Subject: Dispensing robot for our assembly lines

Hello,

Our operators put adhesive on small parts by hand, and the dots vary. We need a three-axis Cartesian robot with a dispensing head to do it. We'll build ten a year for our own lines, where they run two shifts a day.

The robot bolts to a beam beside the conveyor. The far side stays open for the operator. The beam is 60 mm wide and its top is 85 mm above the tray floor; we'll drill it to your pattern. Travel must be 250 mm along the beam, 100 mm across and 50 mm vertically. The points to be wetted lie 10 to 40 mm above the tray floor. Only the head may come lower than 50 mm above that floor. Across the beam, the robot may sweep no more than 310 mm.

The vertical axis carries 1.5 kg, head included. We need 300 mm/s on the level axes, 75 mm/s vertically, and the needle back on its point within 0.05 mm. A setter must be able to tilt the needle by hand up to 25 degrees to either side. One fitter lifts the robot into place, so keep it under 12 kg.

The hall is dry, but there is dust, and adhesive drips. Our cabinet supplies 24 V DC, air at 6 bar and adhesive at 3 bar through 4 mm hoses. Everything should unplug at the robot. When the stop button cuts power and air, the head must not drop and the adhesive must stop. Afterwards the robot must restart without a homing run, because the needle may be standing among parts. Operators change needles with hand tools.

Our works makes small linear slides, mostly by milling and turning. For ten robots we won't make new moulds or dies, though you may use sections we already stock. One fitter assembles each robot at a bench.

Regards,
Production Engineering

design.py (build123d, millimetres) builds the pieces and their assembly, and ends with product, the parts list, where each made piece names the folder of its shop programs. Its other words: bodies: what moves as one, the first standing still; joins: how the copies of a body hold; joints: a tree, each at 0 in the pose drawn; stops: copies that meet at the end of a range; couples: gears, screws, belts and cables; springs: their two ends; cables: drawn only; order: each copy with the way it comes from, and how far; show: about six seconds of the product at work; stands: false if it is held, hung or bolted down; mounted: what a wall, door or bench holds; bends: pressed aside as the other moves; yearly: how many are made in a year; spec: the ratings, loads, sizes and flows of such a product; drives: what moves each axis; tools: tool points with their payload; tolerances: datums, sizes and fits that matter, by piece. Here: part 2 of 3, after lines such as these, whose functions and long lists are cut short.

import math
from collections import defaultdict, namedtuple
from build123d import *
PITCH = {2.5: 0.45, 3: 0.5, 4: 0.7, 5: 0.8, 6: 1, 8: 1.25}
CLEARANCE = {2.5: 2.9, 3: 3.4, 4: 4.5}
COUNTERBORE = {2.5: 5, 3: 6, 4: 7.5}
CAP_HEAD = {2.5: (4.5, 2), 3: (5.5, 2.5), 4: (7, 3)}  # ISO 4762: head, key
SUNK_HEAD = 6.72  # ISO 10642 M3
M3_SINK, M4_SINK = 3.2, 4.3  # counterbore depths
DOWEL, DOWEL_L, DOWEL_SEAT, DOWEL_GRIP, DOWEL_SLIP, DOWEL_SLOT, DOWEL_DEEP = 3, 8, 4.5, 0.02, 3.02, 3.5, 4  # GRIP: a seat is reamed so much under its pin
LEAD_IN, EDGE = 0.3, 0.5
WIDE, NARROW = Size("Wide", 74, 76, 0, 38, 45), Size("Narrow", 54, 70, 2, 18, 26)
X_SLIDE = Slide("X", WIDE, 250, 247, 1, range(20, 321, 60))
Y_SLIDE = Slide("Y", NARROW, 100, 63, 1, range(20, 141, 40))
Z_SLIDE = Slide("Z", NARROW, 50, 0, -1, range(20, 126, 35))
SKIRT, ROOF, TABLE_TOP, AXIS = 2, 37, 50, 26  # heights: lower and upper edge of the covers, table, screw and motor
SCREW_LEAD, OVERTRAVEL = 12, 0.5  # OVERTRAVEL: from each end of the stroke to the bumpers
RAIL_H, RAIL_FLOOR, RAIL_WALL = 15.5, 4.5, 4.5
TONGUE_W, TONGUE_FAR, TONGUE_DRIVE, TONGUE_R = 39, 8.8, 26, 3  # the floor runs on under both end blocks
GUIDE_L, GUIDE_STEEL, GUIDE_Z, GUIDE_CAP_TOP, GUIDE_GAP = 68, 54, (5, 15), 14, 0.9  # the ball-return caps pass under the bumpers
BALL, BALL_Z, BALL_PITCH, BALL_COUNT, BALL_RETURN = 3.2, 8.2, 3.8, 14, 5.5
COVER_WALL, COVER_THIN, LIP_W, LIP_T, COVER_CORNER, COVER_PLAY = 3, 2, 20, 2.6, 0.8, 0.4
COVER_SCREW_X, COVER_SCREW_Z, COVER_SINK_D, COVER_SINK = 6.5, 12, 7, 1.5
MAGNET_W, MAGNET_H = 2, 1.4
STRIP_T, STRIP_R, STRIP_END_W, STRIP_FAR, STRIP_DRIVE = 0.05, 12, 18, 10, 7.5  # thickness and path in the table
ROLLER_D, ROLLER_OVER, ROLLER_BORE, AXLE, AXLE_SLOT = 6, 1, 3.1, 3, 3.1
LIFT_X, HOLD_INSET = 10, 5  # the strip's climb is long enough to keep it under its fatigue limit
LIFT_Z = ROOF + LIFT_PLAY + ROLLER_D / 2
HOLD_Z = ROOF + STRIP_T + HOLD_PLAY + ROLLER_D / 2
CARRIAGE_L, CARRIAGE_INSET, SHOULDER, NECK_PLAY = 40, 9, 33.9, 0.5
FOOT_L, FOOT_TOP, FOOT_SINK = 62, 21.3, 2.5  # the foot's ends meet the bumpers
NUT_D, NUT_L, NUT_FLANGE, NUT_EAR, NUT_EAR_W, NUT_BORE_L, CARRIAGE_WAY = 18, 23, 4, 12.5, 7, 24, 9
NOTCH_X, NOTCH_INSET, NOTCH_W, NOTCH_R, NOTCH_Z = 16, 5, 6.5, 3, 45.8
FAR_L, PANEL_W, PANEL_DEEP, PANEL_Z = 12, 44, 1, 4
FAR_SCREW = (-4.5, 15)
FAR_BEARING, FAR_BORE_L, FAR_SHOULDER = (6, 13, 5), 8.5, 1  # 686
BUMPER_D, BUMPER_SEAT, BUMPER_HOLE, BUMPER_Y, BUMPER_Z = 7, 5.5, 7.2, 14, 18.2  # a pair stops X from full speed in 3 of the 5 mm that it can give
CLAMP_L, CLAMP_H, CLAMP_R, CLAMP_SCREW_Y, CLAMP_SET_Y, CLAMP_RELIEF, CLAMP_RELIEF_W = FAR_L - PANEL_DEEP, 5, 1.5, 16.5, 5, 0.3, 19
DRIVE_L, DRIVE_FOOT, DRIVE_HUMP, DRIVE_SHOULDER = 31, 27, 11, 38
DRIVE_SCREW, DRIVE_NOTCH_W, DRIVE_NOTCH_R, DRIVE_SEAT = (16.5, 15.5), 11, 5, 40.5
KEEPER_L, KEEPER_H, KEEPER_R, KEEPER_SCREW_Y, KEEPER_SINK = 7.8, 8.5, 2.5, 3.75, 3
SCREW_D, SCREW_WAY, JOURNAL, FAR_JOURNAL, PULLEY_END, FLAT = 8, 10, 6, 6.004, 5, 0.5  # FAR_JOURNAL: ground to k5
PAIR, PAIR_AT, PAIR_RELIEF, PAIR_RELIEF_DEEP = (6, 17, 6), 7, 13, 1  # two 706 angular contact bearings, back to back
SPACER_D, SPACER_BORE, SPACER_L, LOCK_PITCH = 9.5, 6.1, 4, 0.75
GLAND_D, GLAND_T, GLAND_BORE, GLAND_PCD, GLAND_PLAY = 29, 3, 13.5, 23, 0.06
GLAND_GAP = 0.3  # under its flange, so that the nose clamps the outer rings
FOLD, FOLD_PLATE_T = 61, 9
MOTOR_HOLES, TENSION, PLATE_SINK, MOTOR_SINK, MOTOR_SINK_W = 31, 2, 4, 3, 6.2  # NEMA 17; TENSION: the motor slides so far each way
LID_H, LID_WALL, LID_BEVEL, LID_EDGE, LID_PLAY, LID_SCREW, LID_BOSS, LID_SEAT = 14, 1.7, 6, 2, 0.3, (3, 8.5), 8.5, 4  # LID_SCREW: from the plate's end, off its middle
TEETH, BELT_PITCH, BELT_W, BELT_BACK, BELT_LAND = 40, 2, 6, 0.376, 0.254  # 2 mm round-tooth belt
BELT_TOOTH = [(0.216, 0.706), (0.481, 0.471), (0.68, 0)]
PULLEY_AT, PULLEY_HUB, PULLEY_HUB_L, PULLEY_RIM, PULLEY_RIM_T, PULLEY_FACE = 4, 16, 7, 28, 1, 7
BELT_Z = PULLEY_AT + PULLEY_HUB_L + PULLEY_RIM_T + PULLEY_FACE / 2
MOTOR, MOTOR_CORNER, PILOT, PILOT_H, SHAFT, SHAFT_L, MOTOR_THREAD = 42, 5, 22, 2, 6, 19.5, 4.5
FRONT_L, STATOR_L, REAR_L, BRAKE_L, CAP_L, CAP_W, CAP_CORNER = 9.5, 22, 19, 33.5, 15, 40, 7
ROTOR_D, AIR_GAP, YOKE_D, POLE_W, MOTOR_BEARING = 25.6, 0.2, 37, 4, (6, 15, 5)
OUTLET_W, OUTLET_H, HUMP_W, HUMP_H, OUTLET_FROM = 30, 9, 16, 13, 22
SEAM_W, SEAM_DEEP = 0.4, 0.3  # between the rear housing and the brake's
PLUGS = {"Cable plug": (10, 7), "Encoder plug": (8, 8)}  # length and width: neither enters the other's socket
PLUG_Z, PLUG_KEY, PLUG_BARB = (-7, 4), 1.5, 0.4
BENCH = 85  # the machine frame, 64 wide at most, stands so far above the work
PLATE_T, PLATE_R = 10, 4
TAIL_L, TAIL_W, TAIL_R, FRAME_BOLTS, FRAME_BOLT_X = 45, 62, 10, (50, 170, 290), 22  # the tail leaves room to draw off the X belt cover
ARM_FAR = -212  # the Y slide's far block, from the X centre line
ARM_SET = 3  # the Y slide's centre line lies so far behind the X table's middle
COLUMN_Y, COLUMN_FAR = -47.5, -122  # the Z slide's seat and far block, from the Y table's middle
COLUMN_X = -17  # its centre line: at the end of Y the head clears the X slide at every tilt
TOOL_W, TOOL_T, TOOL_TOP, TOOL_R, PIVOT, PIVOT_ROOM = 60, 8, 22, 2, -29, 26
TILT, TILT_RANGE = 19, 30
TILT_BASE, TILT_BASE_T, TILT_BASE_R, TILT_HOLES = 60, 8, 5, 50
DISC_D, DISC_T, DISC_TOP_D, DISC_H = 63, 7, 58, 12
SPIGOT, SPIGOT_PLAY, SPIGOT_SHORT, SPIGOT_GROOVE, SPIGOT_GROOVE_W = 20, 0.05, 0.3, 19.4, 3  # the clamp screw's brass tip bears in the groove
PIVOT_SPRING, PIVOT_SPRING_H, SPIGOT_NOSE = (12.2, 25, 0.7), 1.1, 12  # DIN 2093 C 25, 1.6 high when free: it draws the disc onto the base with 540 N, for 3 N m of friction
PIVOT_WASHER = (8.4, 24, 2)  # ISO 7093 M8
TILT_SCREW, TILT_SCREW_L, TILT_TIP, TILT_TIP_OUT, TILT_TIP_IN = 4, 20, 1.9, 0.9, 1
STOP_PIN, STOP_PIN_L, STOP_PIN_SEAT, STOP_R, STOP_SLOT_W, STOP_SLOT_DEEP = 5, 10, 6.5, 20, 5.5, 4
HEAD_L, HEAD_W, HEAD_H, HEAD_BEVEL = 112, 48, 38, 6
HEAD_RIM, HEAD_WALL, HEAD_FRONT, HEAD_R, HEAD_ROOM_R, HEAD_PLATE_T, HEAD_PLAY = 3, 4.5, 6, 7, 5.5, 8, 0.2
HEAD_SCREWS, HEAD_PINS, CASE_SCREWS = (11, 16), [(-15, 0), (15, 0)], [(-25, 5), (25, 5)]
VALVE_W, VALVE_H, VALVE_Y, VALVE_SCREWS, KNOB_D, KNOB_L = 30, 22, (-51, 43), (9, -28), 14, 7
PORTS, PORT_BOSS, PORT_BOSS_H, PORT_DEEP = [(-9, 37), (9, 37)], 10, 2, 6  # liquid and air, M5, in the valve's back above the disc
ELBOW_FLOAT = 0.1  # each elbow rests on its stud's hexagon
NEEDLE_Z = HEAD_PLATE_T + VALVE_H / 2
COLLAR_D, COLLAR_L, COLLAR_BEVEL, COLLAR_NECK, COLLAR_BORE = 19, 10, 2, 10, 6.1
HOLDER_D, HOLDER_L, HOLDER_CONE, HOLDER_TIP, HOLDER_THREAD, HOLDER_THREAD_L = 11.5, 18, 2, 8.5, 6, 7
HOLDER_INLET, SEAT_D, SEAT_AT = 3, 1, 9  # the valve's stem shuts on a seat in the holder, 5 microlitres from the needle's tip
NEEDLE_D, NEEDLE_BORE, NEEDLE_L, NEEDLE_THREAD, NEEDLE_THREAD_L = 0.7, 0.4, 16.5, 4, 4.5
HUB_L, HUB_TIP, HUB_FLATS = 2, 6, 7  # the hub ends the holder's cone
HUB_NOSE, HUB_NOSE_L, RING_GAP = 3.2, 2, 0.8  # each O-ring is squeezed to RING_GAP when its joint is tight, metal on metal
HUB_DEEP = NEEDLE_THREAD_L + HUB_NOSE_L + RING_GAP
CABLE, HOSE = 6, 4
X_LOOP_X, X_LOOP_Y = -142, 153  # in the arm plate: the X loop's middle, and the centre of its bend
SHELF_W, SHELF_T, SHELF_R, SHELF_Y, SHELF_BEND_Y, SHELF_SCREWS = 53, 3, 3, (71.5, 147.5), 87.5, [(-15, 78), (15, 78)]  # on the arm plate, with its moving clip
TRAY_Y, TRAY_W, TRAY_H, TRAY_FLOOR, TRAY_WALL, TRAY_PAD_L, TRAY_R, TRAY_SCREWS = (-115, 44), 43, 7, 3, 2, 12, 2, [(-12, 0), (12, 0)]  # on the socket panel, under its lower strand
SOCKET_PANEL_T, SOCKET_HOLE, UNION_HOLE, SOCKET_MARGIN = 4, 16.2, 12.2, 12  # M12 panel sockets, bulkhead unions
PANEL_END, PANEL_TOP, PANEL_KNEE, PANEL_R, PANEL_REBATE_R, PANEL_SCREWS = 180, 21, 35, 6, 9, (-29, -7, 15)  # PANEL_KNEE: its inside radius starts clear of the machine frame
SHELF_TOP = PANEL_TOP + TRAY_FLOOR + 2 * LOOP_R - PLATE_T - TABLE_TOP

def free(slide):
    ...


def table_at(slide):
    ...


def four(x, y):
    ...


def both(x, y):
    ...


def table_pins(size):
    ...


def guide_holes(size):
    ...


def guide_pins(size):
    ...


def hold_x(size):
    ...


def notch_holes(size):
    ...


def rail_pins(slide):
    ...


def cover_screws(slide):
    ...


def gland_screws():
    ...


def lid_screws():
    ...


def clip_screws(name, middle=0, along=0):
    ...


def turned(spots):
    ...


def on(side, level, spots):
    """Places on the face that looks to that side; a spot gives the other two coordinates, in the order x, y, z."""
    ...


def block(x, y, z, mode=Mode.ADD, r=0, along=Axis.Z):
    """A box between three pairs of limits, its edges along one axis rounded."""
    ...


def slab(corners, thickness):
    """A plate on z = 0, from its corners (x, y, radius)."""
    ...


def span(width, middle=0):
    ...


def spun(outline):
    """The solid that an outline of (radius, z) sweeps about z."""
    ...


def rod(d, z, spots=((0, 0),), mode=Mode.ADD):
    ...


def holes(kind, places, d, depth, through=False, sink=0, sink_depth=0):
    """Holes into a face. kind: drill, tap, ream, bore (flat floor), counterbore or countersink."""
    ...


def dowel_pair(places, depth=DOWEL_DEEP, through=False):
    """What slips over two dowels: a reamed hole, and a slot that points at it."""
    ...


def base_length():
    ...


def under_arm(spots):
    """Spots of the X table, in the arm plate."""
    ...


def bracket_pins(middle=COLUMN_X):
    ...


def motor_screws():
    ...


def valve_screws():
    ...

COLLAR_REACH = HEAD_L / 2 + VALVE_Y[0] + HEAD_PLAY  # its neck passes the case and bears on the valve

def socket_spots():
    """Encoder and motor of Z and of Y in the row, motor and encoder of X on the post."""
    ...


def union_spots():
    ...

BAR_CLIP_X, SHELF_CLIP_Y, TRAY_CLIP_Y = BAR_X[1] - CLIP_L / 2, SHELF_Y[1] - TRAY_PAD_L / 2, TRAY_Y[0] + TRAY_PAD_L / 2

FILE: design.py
def make_loop_bracket():
    """Bent from sheet: a foot, a riser and a shelf."""
    front, top = SHELF_BEND_Y + SHELF_R, SHELF_TOP - PLATE_T
    back = front + SHELF_T
    with BuildPart() as bracket:
        with BuildSketch(Plane.YZ) as side:
            Polygon((SHELF_Y[0], 0), (back, 0), (back, top - SHELF_T), (SHELF_Y[1], top - SHELF_T), (SHELF_Y[1], top), (front, top), (front, SHELF_T), (SHELF_Y[0], SHELF_T), align=None)
            for y, z, r in ((back, 0, SHELF_R + SHELF_T), (front, SHELF_T, SHELF_R), (front, top, SHELF_R + SHELF_T), (back, top - SHELF_T, SHELF_R)):
                fillet(side.vertices().sort_by_distance((y, z, 0))[0], r)
        extrude(amount=SHELF_W / 2, both=True)
        rod(CLEARANCE[3], (0, SHELF_T), SHELF_SCREWS, Mode.SUBTRACT)
        holes("tap", on("+Z", top, clip_screws("Wide cable clip", 0, SHELF_CLIP_Y)), 3, SHELF_T, True)
    return bracket.part


def tray_outline():
    """A pad at its front takes the fixed clip."""
    (front, rear), half, pad = TRAY_Y, TRAY_W / 2, SHELF_W / 2
    side = [(pad, front, TRAY_R), (pad, front + TRAY_PAD_L, TRAY_R), (half, front + TRAY_PAD_L + 2 * (pad - half), PANEL_R), (half, rear, TRAY_WALL / 2)]
    return side + [(-x, y, r) for x, y, r in side[::-1]]


def make_loop_tray():
    with BuildPart() as tray:
        slab(tray_outline(), TRAY_H)
        block(span(TRAY_W - 2 * TRAY_WALL), TRAY_Y, (TRAY_FLOOR, TRAY_H), Mode.SUBTRACT)
        block(span(SHELF_W), (TRAY_Y[0], TRAY_Y[0] + 2 * TRAY_PAD_L), (TRAY_FLOOR, TRAY_H), Mode.SUBTRACT)
        holes("countersink", on("+Z", TRAY_FLOOR, TRAY_SCREWS), CLEARANCE[3], TRAY_FLOOR, True, SUNK_HEAD)
        holes("tap", on("+Z", TRAY_FLOOR, clip_screws("Wide cable clip", 0, TRAY_CLIP_Y)), 3, TRAY_FLOOR, True)
    return tray.part


# ================================================================ bought: guides, ball screws, bearings and belts
def ball_line(size):
    return size.width / 2 - COVER_WALL - RAIL_WALL - GUIDE_GAP / 2


def cut_ball_tracks(ys, x, play):
    with Locations(*on("+X", sum(x) / 2, [(y, BALL_Z) for y in ys])):
        Cylinder(BALL / 2 + play, x[1] - x[0], mode=Mode.SUBTRACT)


def make_rail(slide):
    length, width = free(slide), slide.size.width - 2 * COVER_WALL
    with BuildPart() as rail:
        block((-TONGUE_FAR, length + TONGUE_DRIVE), span(TONGUE_W), (0, RAIL_FLOOR), r=TONGUE_R)
        block((0, length), span(width), (0, RAIL_H))
        block((0, length), span(width - 2 * RAIL_WALL), (RAIL_FLOOR, RAIL_H), Mode.SUBTRACT)
        cut_ball_tracks((-ball_line(slide.size), ball_line(slide.size)), (0, length), 0.03)
        rod(4, (0, RAIL_FLOOR), [(x, 0) for x in slide.bolts] + both(length + DRIVE_SCREW[0], DRIVE_SCREW[1]), Mode.SUBTRACT)
        dowel_pair(on("-Z", 0, [(x, 0) for x in rail_pins(slide)]), RAIL_FLOOR, True)
        holes("countersink", on("-Z", 0, both(*FAR_SCREW)), CLEARANCE[3], RAIL_FLOOR, True, SUNK_HEAD + 0.4)
        with Locations(*on("+Y", 0, [(x, COVER_SCREW_Z) for x in cover_screws(slide)])):
            Cylinder(1.5, width, mode=Mode.SUBTRACT)
    return rail.part


def cap_pegs(mode):
    for x in span(GUIDE_STEEL):
        with Locations(*on("+X", x, [(y, sum(GUIDE_Z) / 2) for y in span(10)])):
            Cylinder(1.5, 8, mode=mode)


def make_magnet_strip(slide):
    with BuildPart() as magnet:
        block(span(free(slide) - COVER_PLAY), (LIP_W - MAGNET_W, LIP_W), (ROOF - MAGNET_H, ROOF))
    return magnet.part


def make_guide_block(size):
    line = ball_line(size)
    with BuildPart() as guide:
        block(span(GUIDE_STEEL), span(2 * line - GUIDE_GAP), GUIDE_Z)
        cut_ball_tracks((-line, line, BALL_RETURN - line, line - BALL_RETURN), span(GUIDE_STEEL), 0.01)
        rod(3, (GUIDE_Z[1] - 5, GUIDE_Z[1]), guide_holes(size), Mode.SUBTRACT)
        dowel_pair(on("+Z", GUIDE_Z[1], guide_pins(size)))
        cap_pegs(Mode.SUBTRACT)
    return guide.part


def make_guide_caps(size):
    with BuildPart() as caps:
        for side in (-1, 1):
            block((side * GUIDE_STEEL / 2, side * GUIDE_L / 2), span(2 * ball_line(size) - GUIDE_GAP), (GUIDE_Z[0], GUIDE_CAP_TOP), r=1.5)
        cap_pegs(Mode.ADD)
    return caps.part


def make_guide_balls(size):
    line = ball_line(size)
    with BuildPart() as balls:
        with Locations(*[(0, y, BALL_Z) for y in (-line, line, BALL_RETURN - line, line - BALL_RETURN)]):
            with GridLocations(BALL_PITCH, 1, BALL_COUNT, 1):
                Sphere(BALL / 2)
    return balls.part


def make_ball_screw(slide):
    """Along z, from the drive block's inner face."""
    r, j, k, p, far = SCREW_D / 2, JOURNAL / 2, FAR_JOURNAL / 2, PULLEY_END / 2, -free(slide) - FAR_SHOULDER
    groove, tip = far - FAR_BEARING[2], DRIVE_L + SHAFT_L
    with BuildPart() as screw:
        add(spun([(0, groove - 1.8), (j - LEAD_IN, groove - 1.8), (j, groove - 1.5), (j, groove - 0.8), (j - 0.15, groove - 0.8), (j - 0.15, groove), (k, groove), (k, far),
                  (r, far), (r, PAIR_AT), (j, PAIR_AT), (j, DRIVE_L - EDGE), (p, DRIVE_L), (p, tip - LEAD_IN), (p - LEAD_IN, tip), (0, tip)]))
        block((p - FLAT, r), span(SCREW_D), (DRIVE_L + PULLEY_AT, tip), Mode.SUBTRACT)
    return screw.part


def make_ball_nut():
    with BuildPart() as nut:
        rod(NUT_D - 0.02, (-NUT_FLANGE, NUT_L))
        chamfer(nut.edges().group_by(Axis.Z)[-1], EDGE)
        with BuildSketch():
            SlotCenterToCenter(2 * NUT_EAR, NUT_EAR_W, rotation=90)
        extrude(amount=-NUT_FLANGE)
        rod(SCREW_D + 0.06, (-NUT_FLANGE, NUT_L), mode=Mode.SUBTRACT)
        rod(CLEARANCE[3], (-NUT_FLANGE, 0), both(0, NUT_EAR), Mode.SUBTRACT)
    return nut.part


def race(bearing):
    return bearing[0] + 0.32 * (bearing[1] - bearing[0])


def make_inner_ring(bearing):
    with BuildPart() as ring:
        rod(race(bearing), (0, bearing[2]))
        rod(bearing[0], (0, bearing[2]), mode=Mode.SUBTRACT)
    return ring.part


def make_outer_ring(bearing):
    """With its balls and shields, which stand back from the faces."""
    bore, outer, width = bearing
    inner, land = race(bearing) / 2 + 0.04, outer / 2 - 0.14 * (outer - bore)
    with BuildPart() as ring:
        add(spun([(inner, 0.3), (land, 0.3), (land, 0), (outer / 2, 0), (outer / 2, width), (land, width), (land, width - 0.3), (inner, width - 0.3)]))
    return ring.part


def make_circlip():  # DIN 471 6 x 0.7
    inner = JOURNAL / 2 - 0.15
    with BuildPart() as ring:
        with BuildSketch():
            with Locations((0, 0.26)):
                Circle(inner + 1.04)
            with Locations((-1.95, -1.7), (1.95, -1.7)):
                Rectangle(2.4, 5, align=(Align.CENTER, Align.MAX))
            Circle(inner + 2.7, mode=Mode.INTERSECT)
            Circle(inner, mode=Mode.SUBTRACT)
            Rectangle(1.5, 8, align=(Align.CENTER, Align.MAX), mode=Mode.SUBTRACT)
            with Locations((-1.95, -3.9), (1.95, -3.9)):
                Circle(0.6, mode=Mode.SUBTRACT)
        extrude(amount=0.7)
    return ring.part


PITCH_R = TEETH * BELT_PITCH / (2 * math.pi)
BELT_TEETH = TEETH + 2 * FOLD // BELT_PITCH


def make_pulley(bore, flanged):
    """The motor's has flanges, which guide the belt; the screw's has none, so that the belt slides on."""
    tips, end = PITCH_R - BELT_LAND, PULLEY_HUB_L + PULLEY_FACE + 2 * PULLEY_RIM_T
    with BuildPart() as pulley:
        rod(PULLEY_HUB, (0, PULLEY_HUB_L))
        with BuildSketch(Plane.XY.offset(PULLEY_HUB_L)):
            Circle(tips)
            with PolarLocations(tips, TEETH):
                Polygon((0.3, 0.75), (-0.75, 0.45), (-0.75, -0.45), (0.3, -0.75), align=None, mode=Mode.SUBTRACT)
        extrude(amount=end - PULLEY_HUB_L)
        if flanged:
            rod(PULLEY_RIM, (PULLEY_HUB_L, PULLEY_HUB_L + PULLEY_RIM_T))
            rod(PULLEY_RIM, (end - PULLEY_RIM_T, end))
        rod(bore, (0, 2 * PULLEY_HUB), mode=Mode.SUBTRACT)
        for side in ("+X", "+Y"):
            with Locations(*on(side, PULLEY_HUB / 2, [(0, PULLEY_HUB_L / 2)])):
                Cylinder(1.5, PULLEY_HUB - 2, mode=Mode.SUBTRACT)
    return pulley.part


def belt_point(s, h):
    """The point s along the belt, clockwise from the top of the screw's pulley, and h outside its pitch line."""
    lap = FOLD + math.pi * PITCH_R
    if s >= lap:
        x, y = belt_point(s - lap, h)
        return FOLD - x, -y
    turn = max(s - FOLD, 0) / PITCH_R
    return min(s, FOLD) + (PITCH_R + h) * math.sin(turn), (PITCH_R + h) * math.cos(turn)


def make_belt():
    half = [(u, -BELT_LAND - depth) for u, depth in BELT_TOOTH]
    tooth = [(-u, h) for u, h in half[::-1]] + half
    with BuildPart() as belt:
        with BuildSketch():
            with Locations((FOLD / 2, 0)):
                SlotCenterToCenter(FOLD, 2 * (PITCH_R + BELT_BACK))
            Polygon(*[belt_point((k + 0.5) * BELT_PITCH + u, h) for k in range(BELT_TEETH) for u, h in tooth][::-1], align=None, mode=Mode.SUBTRACT)
        extrude(amount=BELT_W / 2, both=True)
    return belt.part


# ================================================================ bought
STATOR_END = FRONT_L + STATOR_L


def cap_at(brake):
    return STATOR_END + REAR_L + BRAKE_L * brake


def motor_body(z, side=MOTOR, corner=MOTOR_CORNER):
    with BuildSketch(Plane.XY.offset(z[0])) as square:
        Rectangle(side, side)
        chamfer(square.vertices(), corner)
    extrude(square.sketch, amount=z[1] - z[0])


def motor_bearing_seats():
    return [(-MOTOR_BEARING[2], 0), (-STATOR_END - 5 - MOTOR_BEARING[2], -STATOR_END - 5)]


def make_motor_housings(brake):
    end = -cap_at(brake)
    with BuildPart() as housings:
        motor_body((-FRONT_L, 0))
        motor_body((end, -STATOR_END))
        rod(PILOT, (0, PILOT_H))
        rod(YOKE_D - 1, (-STATOR_END - 4, 4 - FRONT_L), mode=Mode.SUBTRACT)  # room for the coil ends
        rod(MOTOR_BEARING[1], (motor_bearing_seats()[1][0], 0), mode=Mode.SUBTRACT)
        rod(SHAFT + 2, (end, PILOT_H), mode=Mode.SUBTRACT)
        rod(YOKE_D + 1, (end, -STATOR_END - 12), mode=Mode.SUBTRACT)  # room for brake and leads
        rod(3, (-MOTOR_THREAD, 0), four(MOTOR_HOLES / 2, MOTOR_HOLES / 2), Mode.SUBTRACT)
        if brake:
            block((-MOTOR / 2, -MOTOR / 2 + 9), (-MOTOR / 2, -MOTOR / 2 + 7), (end, end + 4), Mode.SUBTRACT)  # the cap's latch
            with BuildSketch(Plane.XY.offset(-STATOR_END - REAR_L)):  # seam
                Rectangle(MOTOR, MOTOR)
                with BuildSketch(mode=Mode.SUBTRACT) as root:
                    Rectangle(MOTOR - 2 * SEAM_DEEP, MOTOR - 2 * SEAM_DEEP)
                    chamfer(root.vertices(), MOTOR_CORNER)
            extrude(amount=-SEAM_W, mode=Mode.SUBTRACT)
    return housings.part


def make_motor_stator():
    bore = ROTOR_D / 2 + AIR_GAP
    with BuildPart() as stator:
        motor_body((-STATOR_END, -FRONT_L))
        with BuildSketch(Plane.XY.offset(-STATOR_END)):  # eight slots between the poles, and the bore
            Circle(YOKE_D / 2)
            Circle(bore + 1, mode=Mode.SUBTRACT)
            with PolarLocations(YOKE_D / 2 - 2, 8):
                Rectangle(9, POLE_W, mode=Mode.SUBTRACT)
            with PolarLocations(bore + 0.5, 8, start_angle=22.5):
                Rectangle(2, 1.5)
            Circle(bore)
        extrude(amount=STATOR_L, mode=Mode.SUBTRACT)
    return stator.part


def make_motor_windings():
    with BuildPart() as coils:
        with PolarLocations(0, 8):
            with Locations((ROTOR_D / 2 + 3, 0, -FRONT_L - STATOR_L / 2)):
                Box(3, POLE_W + 5, STATOR_L + 6)
                Box(3, POLE_W, STATOR_L, mode=Mode.SUBTRACT)
    return coils.part


def make_motor_bearings():
    with BuildPart() as bearings:
        for seat in motor_bearing_seats():
            rod(MOTOR_BEARING[1], seat)
            rod(SHAFT + 0.04, seat, mode=Mode.SUBTRACT)
    return bearings.part


BRAKE_DISC = -STATOR_END - 36  # the friction disc's face toward the coil
PINION_D, COUNTER_D, COUNTER_SPOTS = 8, 11.8, [(10, 0), (-5, 8.66), (-5, -8.66)]


def make_motor_rotor(brake):
    end, middle = -cap_at(brake) - 7, -FRONT_L - STATOR_L / 2
    with BuildPart() as rotor:
        rod(SHAFT, (end, SHAFT_L))
        chamfer(rotor.edges().group_by(Axis.Z)[-1], LEAD_IN)
        block((SHAFT / 2 - FLAT, SHAFT), span(SHAFT), (PULLEY_AT, SHAFT_L), Mode.SUBTRACT)
        rod(ROTOR_D, (-STATOR_END, middle - 1))  # two pole cups with the magnet between them
        rod(ROTOR_D, (middle + 1, -FRONT_L))
        rod(ROTOR_D - 4, span(2, middle))
        rod(SHAFT + 2, (motor_bearing_seats()[1][1] + 0.03, motor_bearing_seats()[0][0] - 0.03))
        rod(PINION_D, (end, end + 4))  # the encoder's pinion, at its pitch circle
        if brake:
            rod(YOKE_D - 7, (BRAKE_DISC - 2, BRAKE_DISC))
    return rotor.part


def make_motor_brake():
    """Coil body, armature and end plate; springs press the armature on the rotor's disc."""
    with BuildPart() as brake:
        rod(YOKE_D - 1, (BRAKE_DISC - 4.6, -STATOR_END - 12))
        rod(YOKE_D - 6, (BRAKE_DISC - 2.1, BRAKE_DISC + 0.1), mode=Mode.SUBTRACT)
        rod(YOKE_D - 6, (BRAKE_DISC + 3, BRAKE_DISC + 3.3), mode=Mode.SUBTRACT)
        rod(SHAFT + 4, (BRAKE_DISC - 5, 0), mode=Mode.SUBTRACT)
    return brake.part


def make_encoder_gears(brake):
    face = -cap_at(brake)
    with BuildPart() as gears:
        rod(YOKE_D + 1, (face, face + 1.5))  # carrier plate
        rod(SHAFT + 2, (face, face + 1.5), mode=Mode.SUBTRACT)
        rod(2, (face - 3, face), COUNTER_SPOTS)
        rod(COUNTER_D, (face - 6, face - 3), COUNTER_SPOTS)  # counting gears, each with a magnet
        rod(4, (face - 7, face - 6), COUNTER_SPOTS)
        rod(3, (face - 9, face), [(-15, 0), (7.5, 13), (7.5, -13)])  # posts for the board
    return gears.part


def make_encoder_board(brake):
    face = -cap_at(brake) - 9
    with BuildPart() as board:
        rod(YOKE_D - 3, (face - 1.2, face))
        with Locations(*[(x, y, face + 0.5) for x, y in [(0, 0), *COUNTER_SPOTS]]):
            Box(4, 4, 1)  # angle sensors
    return board.part


def outlets(brake):
    """The motor cable's and the encoder cable's outlet, each from, to along the motor."""
    end = cap_at(brake) + CAP_L
    return [(OUTLET_FROM, 64 if brake else cap_at(brake) - 2), (cap_at(brake) + 1, end - 0.5)]


def cable_exits(brake):
    """Where each cable leaves, and its direction."""
    at = [outlets(brake)[0][1] - 6, sum(outlets(brake)[1]) / 2]
    return [(((MOTOR + OUTLET_H) / 2, OUTLET_W / 2, -s), (0, 1, 0)) if brake else ((MOTOR / 2 + HUMP_H, 0, -s), (1, 0, 0)) for s in at]


def plug_places(brake):
    """z out of the outlet, x along the motor."""
    return [Plane(at, x_dir=(0, 0, 1), z_dir=along).location for at, along in cable_exits(brake)]


def plug_shape(length, width):
    """One corner is cut as its key, and a barb on each end latches it."""
    with BuildPart(mode=Mode.PRIVATE) as plug:
        block(span(length), span(width), PLUG_Z)
        chamfer(plug.edges().filter_by(Axis.Z).group_by(Axis.X)[-1].sort_by(Axis.Y)[-1], PLUG_KEY)
        with BuildSketch(Plane.XZ):
            with Locations((0, PLUG_Z[0] / 2)):
                Trapezoid(length + 2 * PLUG_BARB, 2, 75, rotation=180)
        extrude(amount=width / 2 - PLUG_KEY, both=True)
    return plug.part


def make_plug(name):
    with BuildPart() as plug:
        add(plug_shape(*PLUGS[name]))
        rod(CABLE, (PLUG_Z[0] + 2, PLUG_Z[1]), mode=Mode.SUBTRACT)
    return plug.part


def make_motor_cap(brake):
    face, side = -cap_at(brake), MOTOR / 2
    (first, last), (second, end) = outlets(brake)
    with BuildPart() as cap:
        motor_body((face - CAP_L, face), CAP_W, CAP_CORNER)
        chamfer(cap.edges().group_by(Axis.Z)[0], 1.5)
        rod(YOKE_D - 1, (face - CAP_L + 2, face), mode=Mode.SUBTRACT)
        rod(28, (face - CAP_L, face - CAP_L + 0.4), mode=Mode.SUBTRACT)
        for width, height in ((OUTLET_W, OUTLET_H), (HUMP_W, HUMP_H)):
            with BuildSketch(Plane.XZ):
                with BuildLine():
                    ramp = ThreePointArc((side + height, -first - 1.4 * height), (side + 0.75 * height, -first - 0.55 * height), (side + 0.3 * height, -first))
                    Polyline(ramp @ 1, (side, -first), (side, -last), (side + height, -last), ramp @ 0)
                make_face()
            extrude(amount=width / 2, both=True)
            block((CAP_W / 2, side + height), span(width), (-end, -second), r=1.5, along=Axis.X)
        for place, size in zip(plug_places(brake), PLUGS.values()):
            socket = plug_shape(*size)
            with Locations(place):
                add(socket, mode=Mode.SUBTRACT)
        if brake:
            block((-side + 2, -side + 9), (-side, -side + 7), (face - 3, face + 4))
            rod(YOKE_D + 1, (face, face + 4), mode=Mode.SUBTRACT)
            rod(YOKE_D - 1, (face - 3, face), mode=Mode.SUBTRACT)
    return cap.part


def make_motor_screws(brake):
    (first, last), second = outlets(brake)
    along = [first + 16, sum(second) / 2] + [last - 5] * brake
    with BuildPart() as heads:
        with Locations(*on("+X", MOTOR / 2 + OUTLET_H, [(y, -s) for s in along for y in (-11.5, 11.5)])):
            add(spun([(0, 0), (2.4, 0), (2.4, 1), (1.5, 2), (0, 2)]))
        with Locations(*on("-Y", -OUTLET_W / 2, [(MOTOR / 2 + 5, -first - 24 + 3 * (not brake))])):
            add(spun([(0, 0), (4, 0), (4, 1.2), (2.5, 2.8), (0, 2.8)]))  # earth screw
        with Locations(*on("-Z", -cap_at(brake) - CAP_L, four(10, 15.5))):
            add(spun([(0, 0), (2, 0), (1.4, 0.8), (0, 0.8)]))
    return heads.part


# ================================================================ bought: valve, fittings and sockets
def along_needle(outline):
    """A round shape on the needle's axis, from (radius, y)."""
    return Location((0, 0, NEEDLE_Z), (-90, 0, 0)) * spun(outline)


OUTLET_FLOOR = VALVE_Y[0] + HOLDER_THREAD_L + RING_GAP
SEAT_Y = VALVE_Y[0] - COLLAR_REACH - COLLAR_L - SEAT_AT
PISTON_Y, PISTON_D, STEM_D, STEM_TIP_D, STEM_LIFT = 12, 16, 3, 1.6, 1
CHAMBER_Y, CHAMBER_D, DUCT, DUCT_X = (-40, -30), 6, 2, 12.5
SPRING_SEATS = (PISTON_Y + 4, VALVE_Y[1] - 3)
AIR_BAR, SPRING_FORCE = 6, 25  # N, with the stem lifted
PORT_Z = HEAD_PLATE_T - PORT_BOSS_H


def make_valve_body():
    (low, high), top, guide = VALVE_Y, HEAD_PLATE_T + VALVE_H, STEM_D / 2 + 0.02
    with BuildPart() as body:
        block(span(VALVE_W), VALVE_Y, (HEAD_PLATE_T, top), r=1.5, along=Axis.Y)
        rod(PORT_BOSS, (PORT_Z, HEAD_PLATE_T), PORTS)
        add(along_needle([(0, high), (KNOB_D / 2, high), (KNOB_D / 2, high + KNOB_L), (0, high + KNOB_L)]))  # stroke knob
        add(along_needle([(0, low), (HOLDER_THREAD / 2, low), (HOLDER_THREAD / 2, OUTLET_FLOOR), (HOLDER_INLET / 2, OUTLET_FLOOR), (HOLDER_INLET / 2, CHAMBER_Y[0] - 1.5),
                          (CHAMBER_D / 2, CHAMBER_Y[0]), (CHAMBER_D / 2, CHAMBER_Y[1]), (guide, CHAMBER_Y[1]), (guide, PISTON_Y - 4), (PISTON_D / 2, PISTON_Y - 4),
                          (PISTON_D / 2, SPRING_SEATS[1]), (0, SPRING_SEATS[1])]), mode=Mode.SUBTRACT)
        rod(CLEARANCE[3], (HEAD_PLATE_T, top), valve_screws(), Mode.SUBTRACT)
        rod(COUNTERBORE[3], (top - M3_SINK, top), valve_screws(), Mode.SUBTRACT)
        rod(FITTING_D, (PORT_Z, PORT_Z + PORT_DEEP), PORTS, Mode.SUBTRACT)
        level = (PORT_Z + PORT_DEEP - DUCT, PORT_Z + PORT_DEEP)
        for (x, y), end in zip(PORTS, (sum(CHAMBER_Y) / 2, PISTON_Y - 3)):  # liquid to the chamber round the stem, air under the piston
            side = math.copysign(DUCT_X, x)
            block((x, side), span(DUCT, y), level, Mode.SUBTRACT)
            block(span(DUCT, side), (end, y + DUCT / 2), level, Mode.SUBTRACT)
            block(span(DUCT, side), span(DUCT, end), (level[0], NEEDLE_Z + DUCT / 2), Mode.SUBTRACT)
            block((0, side), span(DUCT, end), span(DUCT, NEEDLE_Z), Mode.SUBTRACT)
        rod(1.5, (NEEDLE_Z, top), [(0, high - 6)], Mode.SUBTRACT)  # vents the spring's room
    return body.part


def make_valve_stem():
    """Its 90 degree point stands in the holder's seat."""
    r, tip, piston, point_y, step = STEM_D / 2, STEM_TIP_D / 2, PISTON_D / 2 - 0.02, SEAT_Y - SEAT_D / 2, CHAMBER_Y[0] + 2
    with BuildPart() as stem:
        add(along_needle([(0, point_y), (tip, point_y + tip), (tip, step), (r, step + r - tip), (r, PISTON_Y), (piston, PISTON_Y), (piston, SPRING_SEATS[0]),
                          (r, SPRING_SEATS[0]), (r, SPRING_SEATS[1] - STEM_LIFT), (0, SPRING_SEATS[1] - STEM_LIFT)]))
    return stem.part


def make_valve_spring():
    with BuildPart() as spring:
        rod(10, (0, SPRING_SEATS[1] - SPRING_SEATS[0]))
        rod(8, (0, SPRING_SEATS[1] - SPRING_SEATS[0]), mode=Mode.SUBTRACT)
    return spring.part


def make_needle():
    with BuildPart() as needle:
        add(spun([(0, 0), (HOLDER_TIP / 2, 0), (HUB_TIP / 2, HUB_L), (0, HUB_L)]))
        block(span(HUB_FLATS), span(HOLDER_D), (0, HUB_L), Mode.INTERSECT)
        rod(NEEDLE_THREAD, (-NEEDLE_THREAD_L, 0))
        rod(HUB_NOSE, (-NEEDLE_THREAD_L - HUB_NOSE_L, 0))
        rod(NEEDLE_D, (0, NEEDLE_L))
        rod(NEEDLE_BORE, (-HUB_DEEP, NEEDLE_L), mode=Mode.SUBTRACT)
    return needle.part


def make_o_ring(bore, cord):
    with BuildPart() as ring:
        Torus((bore + cord) / 2, cord / 2)
    return ring.part


def hexagon(across, z, bore=0):
    with BuildSketch(Plane.XY.offset(z[0])) as flats:
        RegularPolygon(across / 2, 6, major_radius=False, rotation=30)
        if bore:
            Circle(bore / 2, mode=Mode.SUBTRACT)
    extrude(flats.sketch, amount=z[1] - z[0])


UNION_Z, SOCKET_TAIL = (-20, 14), 28
FITTING_TUBE = 4  # tube outside diameter
FITTING_D = 5  # thread diameter, major
FITTING_PITCH = 0.8  # thread pitch
FITTING_LT = 4  # thread length
FITTING_HEX = 8  # width across flats
FITTING_HEX_H = 4  # height of the hexagon
FITTING_BODY = 10.5  # body diameter
FITTING_AXIS_H = 12.0  # height of the tube's axis over the seat
FITTING_REACH = 18.5  # from the thread's axis to the collar's end
FITTING_COLLAR = 2.2  # height of the release collar over the body
FITTING_INSERT = 15  # depth that the tube goes in, from the collar's end
FITTING_ORIFICE = 2.5  # narrowest bore


def make_fitting_stud():
    with BuildPart() as stud:
        with BuildSketch():
            RegularPolygon(FITTING_HEX / 2, 6, major_radius=False)
        extrude(amount=FITTING_HEX_H)
        Cylinder(FITTING_D / 2, FITTING_LT, align=(Align.CENTER, Align.CENTER, Align.MAX))
        chamfer(stud.faces().sort_by(Axis.Z)[0].edges(), FITTING_PITCH * 0.6)
        Cylinder(FITTING_ORIFICE / 2 + 1, FITTING_HEX_H + 4, align=(Align.CENTER, Align.CENTER, Align.MIN))  # the body swivels on this
        Cylinder(FITTING_ORIFICE / 2, 80, mode=Mode.SUBTRACT)
    return stud.part

def make_fitting_body():
    up, out = (Align.CENTER, Align.CENTER, Align.MIN), (0, 90, 0)
    with BuildPart() as body:
        with Locations((0, 0, FITTING_HEX_H + 0.1)):
            Cylinder(FITTING_BODY / 2, FITTING_AXIS_H - FITTING_HEX_H - 0.1, align=up)
        with Locations(Location((0, 0, FITTING_AXIS_H), out)):
            Cylinder(FITTING_BODY / 2, FITTING_REACH - FITTING_COLLAR, align=up)
            Sphere(FITTING_BODY / 2)
        chamfer(body.faces().sort_by(Axis.X)[-1].edges(), 0.6)
        with Locations((0, 0, FITTING_HEX_H)):
            Cylinder(FITTING_ORIFICE / 2 + 1.05, 4.1, align=up, mode=Mode.SUBTRACT)
            Cylinder(FITTING_ORIFICE / 2, FITTING_AXIS_H - FITTING_HEX_H, align=up, mode=Mode.SUBTRACT)
        with Locations(Location((0, 0, FITTING_AXIS_H), out)):
            Cylinder(FITTING_ORIFICE / 2, FITTING_REACH, align=up, mode=Mode.SUBTRACT)
        with Locations(Location((FITTING_REACH - FITTING_INSERT, 0, FITTING_AXIS_H), out)):
            Cylinder(FITTING_TUBE / 2 + 0.1, FITTING_INSERT, align=up, mode=Mode.SUBTRACT)  # the tube stops here
        with Locations(Location((FITTING_REACH - FITTING_COLLAR - 6, 0, FITTING_AXIS_H), out)):
            Cylinder(FITTING_TUBE / 2 + 1, 6, align=up, mode=Mode.SUBTRACT)  # room for the collar's sleeve
    return body.part


def make_fitting_collar():
    up, out, x = (Align.CENTER, Align.CENTER, Align.MIN), (0, 90, 0), FITTING_REACH - FITTING_COLLAR
    with BuildPart() as collar:
        with Locations(Location((x - 4.5, 0, FITTING_AXIS_H), out)):
            Cylinder(FITTING_TUBE / 2 + 0.95, 4.5 + FITTING_COLLAR, align=up)
        with Locations(Location((x + 1.1, 0, FITTING_AXIS_H), out)):
            Cylinder(FITTING_TUBE / 2 + 2, FITTING_COLLAR - 1.1, align=up)
        chamfer(collar.faces().sort_by(Axis.X)[-1].edges(), 0.3)
        with Locations(Location((x, 0, FITTING_AXIS_H), out)):
            Cylinder(FITTING_TUBE / 2 + 0.1, 20, mode=Mode.SUBTRACT)
    return collar.part


def make_union():
    with BuildPart() as union:
        rod(12, (UNION_Z[0] + 4, 0))
        rod(9.8, UNION_Z)
        hexagon(15, (0, 4))
        rod(HOSE + 0.2, UNION_Z, mode=Mode.SUBTRACT)
    return union.part


def make_socket_shell():
    with BuildPart() as shell:
        add(spun([(6, -15), (8, -15), (8, 0), (10, 0), (10, 3.6), (9.6, 4), (6, 4)]))
    return shell.part


def make_socket_insert(pins, key):
    """Its contacts, the keyway of its coding, and the boot that is moulded on the cable."""
    with BuildPart() as insert:
        add(spun([(0, -SOCKET_TAIL), (4.5, -SOCKET_TAIL), (6, -15), (6, -5), (4.2, -5), (4.2, 3.5), (0, 3.5)]))
        rod(CABLE, (-SOCKET_TAIL, 5 - SOCKET_TAIL), mode=Mode.SUBTRACT)
        block(span(key), (3.7, 4.5), (-5, 4), Mode.SUBTRACT)
        ring = [(k + 0.5) * math.tau / (pins - 1) for k in range(pins - 1)]
        rod(1, (-4, 3.5), [(0, 0)] + [(2.75 * math.sin(a), 2.75 * math.cos(a)) for a in ring], Mode.SUBTRACT)
    return insert.part


# ================================================================ bought: fasteners
def make_nut(d, across, height):
    with BuildPart() as nut:
        hexagon(across, (0, height), d)
    return nut.part


def make_lock_nut():  # ISO 10511 M6 x 0.75
    with BuildPart() as nut:
        hexagon(10, (0, 5.2))
        add(spun([(0, 5.2), (4.7, 5.2), (4.7, 6.3), (4, 7), (0, 7)]))
        rod(JOURNAL, (0, 7), mode=Mode.SUBTRACT)
    return nut.part


def make_washer(bore, outer, thickness):
    with BuildPart() as washer:
        rod(outer, (0, thickness))
        rod(bore, (0, thickness), mode=Mode.SUBTRACT)
    return washer.part


def make_pivot_spring():
    """As fitted."""
    bore, outer, thickness = PIVOT_SPRING
    with BuildPart() as disc:
        add(spun([(outer / 2, 0), (outer / 2, thickness), (bore / 2, PIVOT_SPRING_H), (bore / 2, PIVOT_SPRING_H - thickness)]))
    return disc.part


def make_tilt_clamp_screw():
    """The end of its tip lies on z = 0."""
    with BuildPart() as screw:
        rod(TILT_SCREW, (TILT_TIP_OUT, TILT_SCREW_L))
        chamfer(screw.edges().filter_by(GeomType.CIRCLE), 0.6 * PITCH[TILT_SCREW])
        rod(TILT_TIP, (0, TILT_TIP_OUT + TILT_TIP_IN), mode=Mode.SUBTRACT)
        with BuildSketch(Plane.XY.offset(TILT_SCREW_L)):
            RegularPolygon(TILT_SCREW / 4, 6, major_radius=False)
        extrude(amount=-0.6 * TILT_SCREW, mode=Mode.SUBTRACT)
    return screw.part


def make_tilt_clamp_tip():
    with BuildPart() as tip:
        rod(TILT_TIP, (0, TILT_TIP_OUT + TILT_TIP_IN))
    return tip.part


def make_pin(d, length):
    with BuildPart() as pin:
        rod(d, (0, length))
        chamfer(pin.edges().filter_by(GeomType.CIRCLE), LEAD_IN)
    return pin.part


def make_screw(standard, d, length):
    r, tip = d / 2, 0.12 * d
    if standard == "ISO4762":
        head, key = CAP_HEAD[d]
        top, outline = d, [(r, 0), (head / 2, 0), (head / 2, 0.9 * d), (0.45 * head, d)]
    elif standard == "ISO7380":
        head, top, key = {3: (5.7, 1.65, 2), 8: (14, 4.4, 5)}[d]
        outline = [(r, 0), (head / 2, 0), (head / 2, 0.15 * top), (0.42 * head, 0.55 * top), (0.24 * head, top)]
    elif standard == "ISO10642":
        top, key, outline = 0, 2, [(r, r - SUNK_HEAD / 2), (SUNK_HEAD / 2, 0)]
    else:
        top, key, outline = 0, d / 2, [(r, 0)]
    with BuildPart() as screw:
        add(spun([(0, -length), (r - tip, -length), (r, tip - length), *outline, (0, top)]))
        with BuildSketch(Plane.XY.offset(top)):
            RegularPolygon(key / 2, 6, major_radius=False)
        extrude(amount=-0.45 * d, mode=Mode.SUBTRACT)
    return screw.part


# Every screw into metal but the tilt clamp's, the head case's and the strip's set screws goes in with medium thread locker.
FASTENERS = {  # standard, thread, length, finish
    "Rail screw": ("ISO4762", 4, 10, "black steel"), "Carriage screw": ("ISO4762", 3, 8, "black steel"), "Nut screw": ("ISO4762", 3, 10, "black steel"),
    "Drive block screw": ("ISO4762", 4, 40, "stainless steel"), "Gland screw": ("ISO4762", 2.5, 8, "black steel"), "Pulley screw": ("ISO4026", 3, 5, "black steel"),
    "Far block screw": ("ISO10642", 3, 10, "black steel"), "Cover screw": ("ISO7380", 3, 6, "stainless steel"), "Keeper screw": ("ISO4762", 2.5, 10, "black steel"),
    "Clamp screw": ("ISO4762", 3, 8, "stainless steel"), "Strip set screw": ("ISO4026", 5, 5, "stainless steel"), "Table screw": ("ISO4762", 3, 8, "black steel"),
    "Drive screw": ("ISO4762", 3, 10, "black steel"), "Plate screw": ("ISO4762", 4, 12, "stainless steel"), "Bracket screw": ("ISO4762", 4, 20, "stainless steel"),
    "Tool plate screw": ("ISO4762", 4, 10, "stainless steel"), "Head screw": ("ISO4762", 4, 10, "black steel"), "Pivot screw": ("ISO7380", 8, 16, "black steel"),
    "Valve screw": ("ISO4762", 3, 25, "stainless steel"), "Case screw": ("ISO10642", 3, 8, "black steel"),
    "Cable clip screw": ("ISO7380", 3, 8, "stainless steel"), "Hose clip screw": ("ISO7380", 3, 8, "stainless steel"),
    "Loop screw": ("ISO4762", 3, 8, "stainless steel"), "Tray screw": ("ISO10642", 3, 8, "black steel"),
}

# ================================================================ where everything goes, in the order of assembly
BASE = Pos(0, 0, BENCH)
X_FRAME = BASE * Location((0, FAR_L, PLATE_T), (0, 0, 90))
ARM = BASE * Pos(0, FAR_L + table_at(X_SLIDE) + ARM_SET, PLATE_T + TABLE_TOP)
Y_FRAME = ARM * Pos(ARM_FAR, 0, PLATE_T)
COLUMN = Y_FRAME * Pos(table_at(Y_SLIDE), 0, TABLE_TOP)
Z_FRAME = COLUMN * Plane((COLUMN_X, COLUMN_Y, COLUMN_FAR), x_dir=(0, 0, 1), z_dir=(0, -1, 0)).location
BACK = Z_FRAME * Pos(0, 0, -PLATE_T)
TOOL = Z_FRAME * Location((table_at(Z_SLIDE), 0, TABLE_TOP), (0, 0, -90))
MOUNT = TOOL * Pos(0, PIVOT, TOOL_T)
DISC = MOUNT * Location((0, 0, TILT_BASE_T), (0, 0, -TILT))
HEAD = DISC * Pos(0, 0, DISC_H)
NOZZLE = HEAD * Location((0, -HEAD_L / 2 - HEAD_PLAY, NEEDLE_Z), (90, 0, 0))
SOCKETS = BASE * Plane((0, base_length() + TAIL_L, 0), x_dir=(-1, 0, 0), z_dir=(0, 1, 0)).location  # they face the rear
TRAY = BASE * Pos(X_LOOP_X, base_length() + TAIL_L + PLATE_T / 2, PANEL_TOP)
SHELF, BAR = ARM * Pos(X_LOOP_X, 0, PLATE_T), COLUMN * Pos(0, 0, PLATE_T)

PLACES, BODIES = defaultdict(list), defaultdict(list)
ORDER, JOINS, JOINTS, COUPLES, STOPS, DRIVES, BENDS, MOTORS = [], [], [], [], [], [], [], {}


def point(frame, at=(0, 0, 0)):
    return [round(v, 3) for v in (frame * Pos(*at)).position]


def way(frame, along=(0, 0, 1)):
    return [round(v, 6) for v in (frame * Pos(*along)).position - frame.position]


def put(piece, body, *places):
    """Places copies of a piece on a body, and gives their names."""
    names = [f"{piece}-{len(PLACES[piece]) + k + 1}" for k in range(len(places))]
    PLACES[piece] += places
    BODIES[body] += names
    return names


def fit(steps, names, frame, along=(0, 0, 1), travel=60):
    steps.append({"put": names, "from": way(frame, along), "travel": travel})
    return names


def drive_in(steps, screw, body, frame, places):
    return fit(steps, put(screw, body, *[frame * p for p in places]), frame * places[0], travel=FASTENERS[screw][2] + 15)


def press_dowels(steps, body, plate, frame, places):
    pins = fit(steps, put("Dowel", body, *[frame * p * Pos(0, 0, -DOWEL_SEAT) for p in places]), frame * places[0], travel=12)
    JOINS.extend([pin, plate, "press"] for pin in pins)
    return pins


def group(name, first):
    steps = [{"put": first}]
    ORDER.append({"group": name, "steps": steps})
    return steps


def fit_pulley(steps, piece, body, frame, bore):
    pulley = fit(steps, put(piece, body, frame), frame, travel=25)
    drive_in(steps, "Pulley screw", body, frame, on("+X", bore / 2 - FLAT + 5, [(0, PULLEY_HUB_L / 2)]))
    drive_in(steps, "Pulley screw", body, frame, on("+Y", bore / 2 + 5, [(0, PULLEY_HUB_L / 2)]))
    return pulley[0]


def assemble_slide(slide, frame, fixed, moving, thrust, speed):
    name, size, length, brake = slide.name, slide.size, free(slide), slide is Z_SLIDE
    spindle, rotor = f"{name} screw", f"{name} rotor"
    car, drive = frame * Pos(table_at(slide), 0, 0), frame * Pos(length, 0, 0)
    shaft = drive * Location((0, 0, AXIS), (0, 90, 0))
    fold = shaft * Location((0, 0, DRIVE_L), (0, 0, 90 * slide.hand))
    spin = fold * Location((0, 0, -DRIVE_L), (0, 0, 180 / TEETH))  # half a tooth on, into the belt
    motor = MOTORS[name] = fold * Pos(FOLD, 0, 0)
    ahead, back, down = (1, 0, 0), (-1, 0, 0), (0, 0, -1)

    # aside: motor with pulley, end blocks with bumpers, covers with magnets
    kind = "Brake motor" if brake else "Motor"
    parts = ["stator", "housings", "windings", "bearings", "encoder gears", "encoder board", "cap", "case screws"] + ["brake"] * brake
    unit = [put(f"{kind} {part}", fixed, motor)[0] for part in parts] + put(f"{kind} rotor", rotor, motor)
    driver = fit_pulley(group(f"{name} motor", unit), "Motor pulley", rotor, motor * Pos(0, 0, PULLEY_AT), SHAFT)
    bumpers = {}
    for end, place, side in (("drive", drive, "-X"), ("far", frame, "+X")):
        holder = put(f"{size.name} {end} block", fixed, place)
        seats = [place * p * Pos(0, 0, -BUMPER_SEAT) for p in on(side, 0, [(-BUMPER_Y, BUMPER_Z), (BUMPER_Y, BUMPER_Z)])]
        bumpers[end] = fit(group(f"{name} {end} block", holder), put("Bumper", fixed, *seats), seats[0], travel=10)
        JOINS.extend([bumper, holder[0], "glue"] for bumper in bumpers[end])
    covers = [frame * Location((length / 2, 0, 0), (0, 0, turn)) * Pos(0, -size.width / 2, 0) for turn in (0, 180)]
    magnets = []
    for k, place in enumerate(covers):
        cover = put(f"{name} side cover", fixed, place)
        magnets += fit(group(f"{name} cover {k + 1}", cover), put(f"{name} magnet strip", fixed, place), frame, travel=10)
        JOINS.append([magnets[-1], cover[0], "glue"])

    # aside: the carriage with its dowels, the rollers on their axles, the table with its two holding rollers glued in by their axles
    carrier, top = put(f"{size.name} carriage", moving, car), put(f"{size.name} table", moving, car)
    press_dowels(group(f"{name} carriage", carrier), moving, carrier[0], car, on("-Z", GUIDE_Z[1], guide_pins(size)))
    wave = carrier + top

    def roller_at(x, z):
        line = car * Location((x, 0, z), (90, 0, 0))
        axle = put(f"{size.name} roller axle", moving, line * Pos(0, 0, -size.axle / 2))
        roller = put(f"{size.name} strip roller", moving, line * Pos(0, 0, -(size.strip + ROLLER_OVER) / 2))
        label = f"{name} roller at {x:g}"
        wave.extend(axle + fit(group(label, axle), roller, line, travel=size.width))
        return f"@{label}", axle[0]

    lifting, holding = [roller_at(x, LIFT_Z) for x in span(2 * LIFT_X)], [roller_at(x, HOLD_Z) for x in span(2 * hold_x(size))]
    steps = group(f"{name} table", top)
    for roller, axle in holding:
        fit(steps, [roller], frame, down, 20)
        JOINS.append([axle, top[0], "glue"])

    # guide, carriage and screw
    guide = [put(f"{name} guide {part}", moving, car)[0] for part in ("block", "end caps", "balls")]
    steps = group(f"{name} slide", put(f"{name} guide rail", fixed, frame) + guide)
    JOINS.append([guide[1], guide[0], "press"])
    fit(steps, [f"@{name} carriage"], frame)
    drive_in(steps, "Carriage screw", moving, car, on("+Z", FOOT_TOP - FOOT_SINK, guide_holes(size)))
    screw, nut = put(f"{name} ball screw", spindle, spin), put(f"{name} ball nut", moving, car * Location((-CARRIAGE_L / 2, 0, AXIS), (0, 90, 0)))
    fit(steps, screw + nut, frame, back, length + 60)

    # fixed end
    fit(steps, [f"@{name} drive block"], frame, ahead, 70)
    drive_in(steps, "Drive block screw", fixed, drive, on("+Z", DRIVE_SEAT, both(*DRIVE_SCREW)))
    for k in range(2):
        place = shaft * Pos(0, 0, PAIR_AT + k * PAIR[2])
        fit(steps, put("Thrust bearing outer ring", fixed, place) + put("Thrust bearing inner ring", spindle, place), frame, ahead, 50)
    fit(steps, put("Bearing spacer", spindle, shaft * Pos(0, 0, PAIR_AT + 2 * PAIR[2])), frame, ahead, 40)
    fit(steps, put("Lock nut", spindle, shaft * Pos(0, 0, PAIR_AT + 2 * PAIR[2] + SPACER_L)), frame, ahead, 40)
    fit(steps, put("Bearing gland", fixed, fold * Pos(0, 0, GLAND_GAP)), frame, ahead, 40)
    drive_in(steps, "Gland screw", fixed, fold, on("+Z", GLAND_GAP + GLAND_T, gland_screws()))
    driven = fit_pulley(steps, "Screw pulley", spindle, spin * Pos(0, 0, DRIVE_L + PULLEY_AT), PULLEY_END)

    # the nut is tightened now, with the carriage run up to the thrust bearings, which hold the screw on its axis
    drive_in(steps, "Nut screw", moving, car, on("-X", -CARRIAGE_L / 2 - NUT_FLANGE, [(-NUT_EAR, AXIS), (NUT_EAR, AXIS)]))

    # floating end
    place = shaft * Pos(0, 0, -length - FAR_SHOULDER - FAR_BEARING[2])
    inner = put("Far bearing inner ring", spindle, place)
    fit(steps, put("Far bearing outer ring", fixed, place) + inner, frame, back, 15)
    JOINS.append([inner[0], screw[0], "press"])
    fit(steps, put("Circlip", spindle, place * Pos(0, 0, -0.72)), frame, back, 10)
    fit(steps, [f"@{name} far block"], frame, back, 30)
    drive_in(steps, "Far block screw", fixed, frame, on("-Z", 0.2, both(*FAR_SCREW)))

    # covers, strip and table
    for k, place in enumerate(covers):
        fit(steps, [f"@{name} cover {k + 1}"], place, (0, -1, 0), 30)
        drive_in(steps, "Cover screw", fixed, place, on("-Y", COVER_SINK, [(x - length / 2, COVER_SCREW_Z) for x in cover_screws(slide)]))
    for roller, _ in lifting:
        fit(steps, [roller], frame, travel=20)
    strip = fit(steps, put(f"{name} seal strip", fixed, frame * Pos(0, 0, ROOF)), frame, travel=20)
    JOINS.extend([strip[0], magnet, "magnet"] for magnet in magnets)
    BENDS.extend([strip[0], other] for other in wave)
    keeper, clamp = drive * Pos(KEEPER_L / 2, 0, ROOF + STRIP_T), frame * Pos(-CLAMP_L / 2, 0, ROOF)
    fit(steps, put("Strip keeper", fixed, keeper), frame, travel=20)
    drive_in(steps, "Keeper screw", fixed, keeper, on("+Z", KEEPER_H - KEEPER_SINK, both(0, KEEPER_SCREW_Y)))
    fit(steps, [f"@{name} table"], frame, travel=20)
    drive_in(steps, "Table screw", moving, car, on("+Z", NOTCH_Z, notch_holes(size)))

    # the strip's far end is clamped last, where the wave has drawn it, with no pull on it
    fit(steps, put("Strip clamp", fixed, clamp), frame, travel=20)
    drive_in(steps, "Clamp screw", fixed, clamp, on("+Z", CLAMP_H - M3_SINK, both(0, CLAMP_SCREW_Y)))
    drive_in(steps, "Strip set screw", fixed, clamp, on("+Z", STRIP_T + FASTENERS["Strip set screw"][2], both(0, CLAMP_SET_Y)))

    # folded drive
    fit(steps, put("Motor plate", fixed, fold), fold, travel=30)
    drive_in(steps, "Drive screw", fixed, fold, on("+Z", FOLD_PLATE_T - PLATE_SINK, four(MOTOR_HOLES / 2, MOTOR_HOLES / 2)))
    fit(steps, [f"@{name} motor"], fold, down, 25)
    drive_in(steps, "Drive screw", fixed, fold, on("+Z", FOLD_PLATE_T - MOTOR_SINK, motor_screws()))
    belt = put("Timing belt", fixed, fold * Pos(0, 0, BELT_Z))
    steps.append({"put": belt, "in_place": "wound"})  # with the motor slid in, it is laid in the motor's pulley and slid onto the screw's; the motor's screws are tightened with the belt taut
    fit(steps, put("Belt cover", fixed, fold), fold, travel=30)
    drive_in(steps, "Drive screw", fixed, fold, on("+Z", FOLD_PLATE_T + LID_SEAT, lid_screws()))

    travel = [-slide.at, slide.stroke - slide.at]
    JOINTS.extend([
        {"name": name, "type": "slide", "on": fixed, "moves": moving, "at": point(car, (0, 0, BALL_Z)), "axis": way(frame, ahead), "range": travel},
        {"name": spindle, "type": "hinge", "on": fixed, "moves": spindle, "at": point(shaft, (0, 0, PAIR_AT + PAIR[2])), "axis": way(shaft)},
        {"name": rotor, "type": "hinge", "on": fixed, "moves": rotor, "at": point(motor), "axis": way(motor)}])
    COUPLES.extend([
        {"follows": spindle, "drive": name, "ratio": -360 / SCREW_LEAD, "between": [screw[0], nut[0]], "unit": True},
        {"follows": rotor, "drive": spindle, "between": [driver, driven], "belt": belt[0]}])
    STOPS.extend({"joint": name, "at": at, "between": [carrier[0], bumpers[end][0]]} for at, end in zip(travel, ("far", "drive")))  # the controller ends the stroke; the bumpers meet OVERTRAVEL later
    DRIVES.append({"joint": name, "by": [unit[0], unit[-1]], "rated": thrust, "peak": PEAK_THRUST, "speed": speed, "brake": brake})


MOTOR_TORQUE = 0.3  # N m
PEAK_THRUST = round(0.85 * MOTOR_TORQUE * 2000 * math.pi / SCREW_LEAD)  # N, through belt and ball screw
assemble_slide(X_SLIDE, X_FRAME, "base", "arm", 70, 340)
assemble_slide(Y_SLIDE, Y_FRAME, "arm", "column", 43, 400)
assemble_slide(Z_SLIDE, Z_FRAME, "column", "tool", 43, 85.7)

# aside: each plate gets its dowels
steps = group("arm plate", put("Arm plate", "arm", ARM))
press_dowels(steps, "arm", "Arm plate-1", ARM, on("-Z", 0, under_arm(table_pins(WIDE))))
press_dowels(steps, "arm", "Arm plate-1", Y_FRAME, on("+Z", 0, [(x, 0) for x in rail_pins(Y_SLIDE)]))
steps = group("bracket", put("Column bracket", "column", COLUMN))
press_dowels(steps, "column", "Column bracket-1", COLUMN, on("-Z", 0, table_pins(NARROW)))
press_dowels(steps, "column", "Column bracket-1", COLUMN, on("-Y", COLUMN_Y + PLATE_T, bracket_pins()))
steps = group("tool plate", put("Tool plate", "tool", TOOL))
press_dowels(steps, "tool", "Tool plate-1", TOOL, on("-Z", 0, turned(table_pins(NARROW))))

# aside: the Z slide on its back plate
steps = group("column", put("Back plate", "column", BACK))
press_dowels(steps, "column", "Back plate-1", Z_FRAME, on("+Z", 0, [(x, 0) for x in rail_pins(Z_SLIDE)]))
fit(steps, ["@Z slide"], Z_FRAME)
drive_in(steps, "Rail screw", "column", BACK, on("-Z", M4_SINK, [(x, 0) for x in Z_SLIDE.bolts]))

# aside: the tilt mount
steps = group("tilt mount", put("Tilt disc", "head", DISC))
JOINS.append([*fit(steps, put("Stop pin", "head", DISC * Pos(0, STOP_R, STOP_PIN_SEAT - STOP_PIN_L)), DISC, (0, 0, -1), 12), "Tilt disc-1", "press"])
press_dowels(steps, "head", "Tilt disc-1", HEAD, on("+Z", 0, HEAD_PINS))
fit(steps, put("Tilt base", "tool", MOUNT), MOUNT, (0, 0, -1), 20)
behind, radial = MOUNT * on("-Z", 0, [(0, 0)])[0], MOUNT * on("-Y", -SPIGOT_GROOVE / 2, [(0, TILT_BASE_T / 2)])[0]
fit(steps, put("Pivot spring", "tool", behind), behind, travel=20)
fit(steps, put("Pivot washer", "head", behind * Pos(0, 0, PIVOT_SPRING_H)), behind, travel=20)
drive_in(steps, "Pivot screw", "head", behind, [Pos(0, 0, PIVOT_SPRING_H + PIVOT_WASHER[2])])
fit(steps, put("Tilt clamp screw", "tool", radial) + put("Tilt clamp tip", "tool", radial), radial, travel=TILT_SCREW_L + 15)

# aside: the valve with its fittings, and the panel with its sockets
FITTINGS = [HEAD * Plane((*spot, PORT_Z), x_dir=(0, 1, 0), z_dir=(0, 0, -1)).location for spot in PORTS]  # the hoses leave upward
steps = group("valve", put("Valve body", "head", HEAD) + put("Valve stem", "valve stem", HEAD) + put("Valve spring", "head", HEAD * Location((0, SPRING_SEATS[0], NEEDLE_Z), (-90, 0, 0))))
for place in FITTINGS:
    seated = place * Pos(0, 0, -ELBOW_FLOAT)
    fit(steps, put("Push-in fitting", "head", place) + put("Fitting elbow", "head", seated) + put("Fitting collar", "head", seated), place, travel=15)
steps = group("socket panel", put("Socket panel", "base", SOCKETS))
for spot, kind in zip(socket_spots(), ("Encoder", "Motor") * 2 + ("Motor", "Encoder")):
    place = SOCKETS * Pos(*spot, PLATE_T)
    socket = fit(steps, put(f"{kind} socket insert", "base", place) + put(f"{kind} socket shell", "base", place), SOCKETS, travel=40)
    JOINS.append([*socket, "press"])  # its maker moulds the insert in; the cable is threaded through the hole and the nut first
fit(steps, put("Socket nut", "base", *[SOCKETS * p for p in on("-Z", PLATE_T - SOCKET_PANEL_T, socket_spots())]), SOCKETS, (0, 0, -1), 40)
fit(steps, put("Hose union", "base", *[SOCKETS * Pos(*spot, PLATE_T) for spot in union_spots()]), SOCKETS, travel=40)
fit(steps, put("Union nut", "base", *[SOCKETS * p for p in on("-Z", PLATE_T - SOCKET_PANEL_T, union_spots())]), SOCKETS, (0, 0, -1), 40)
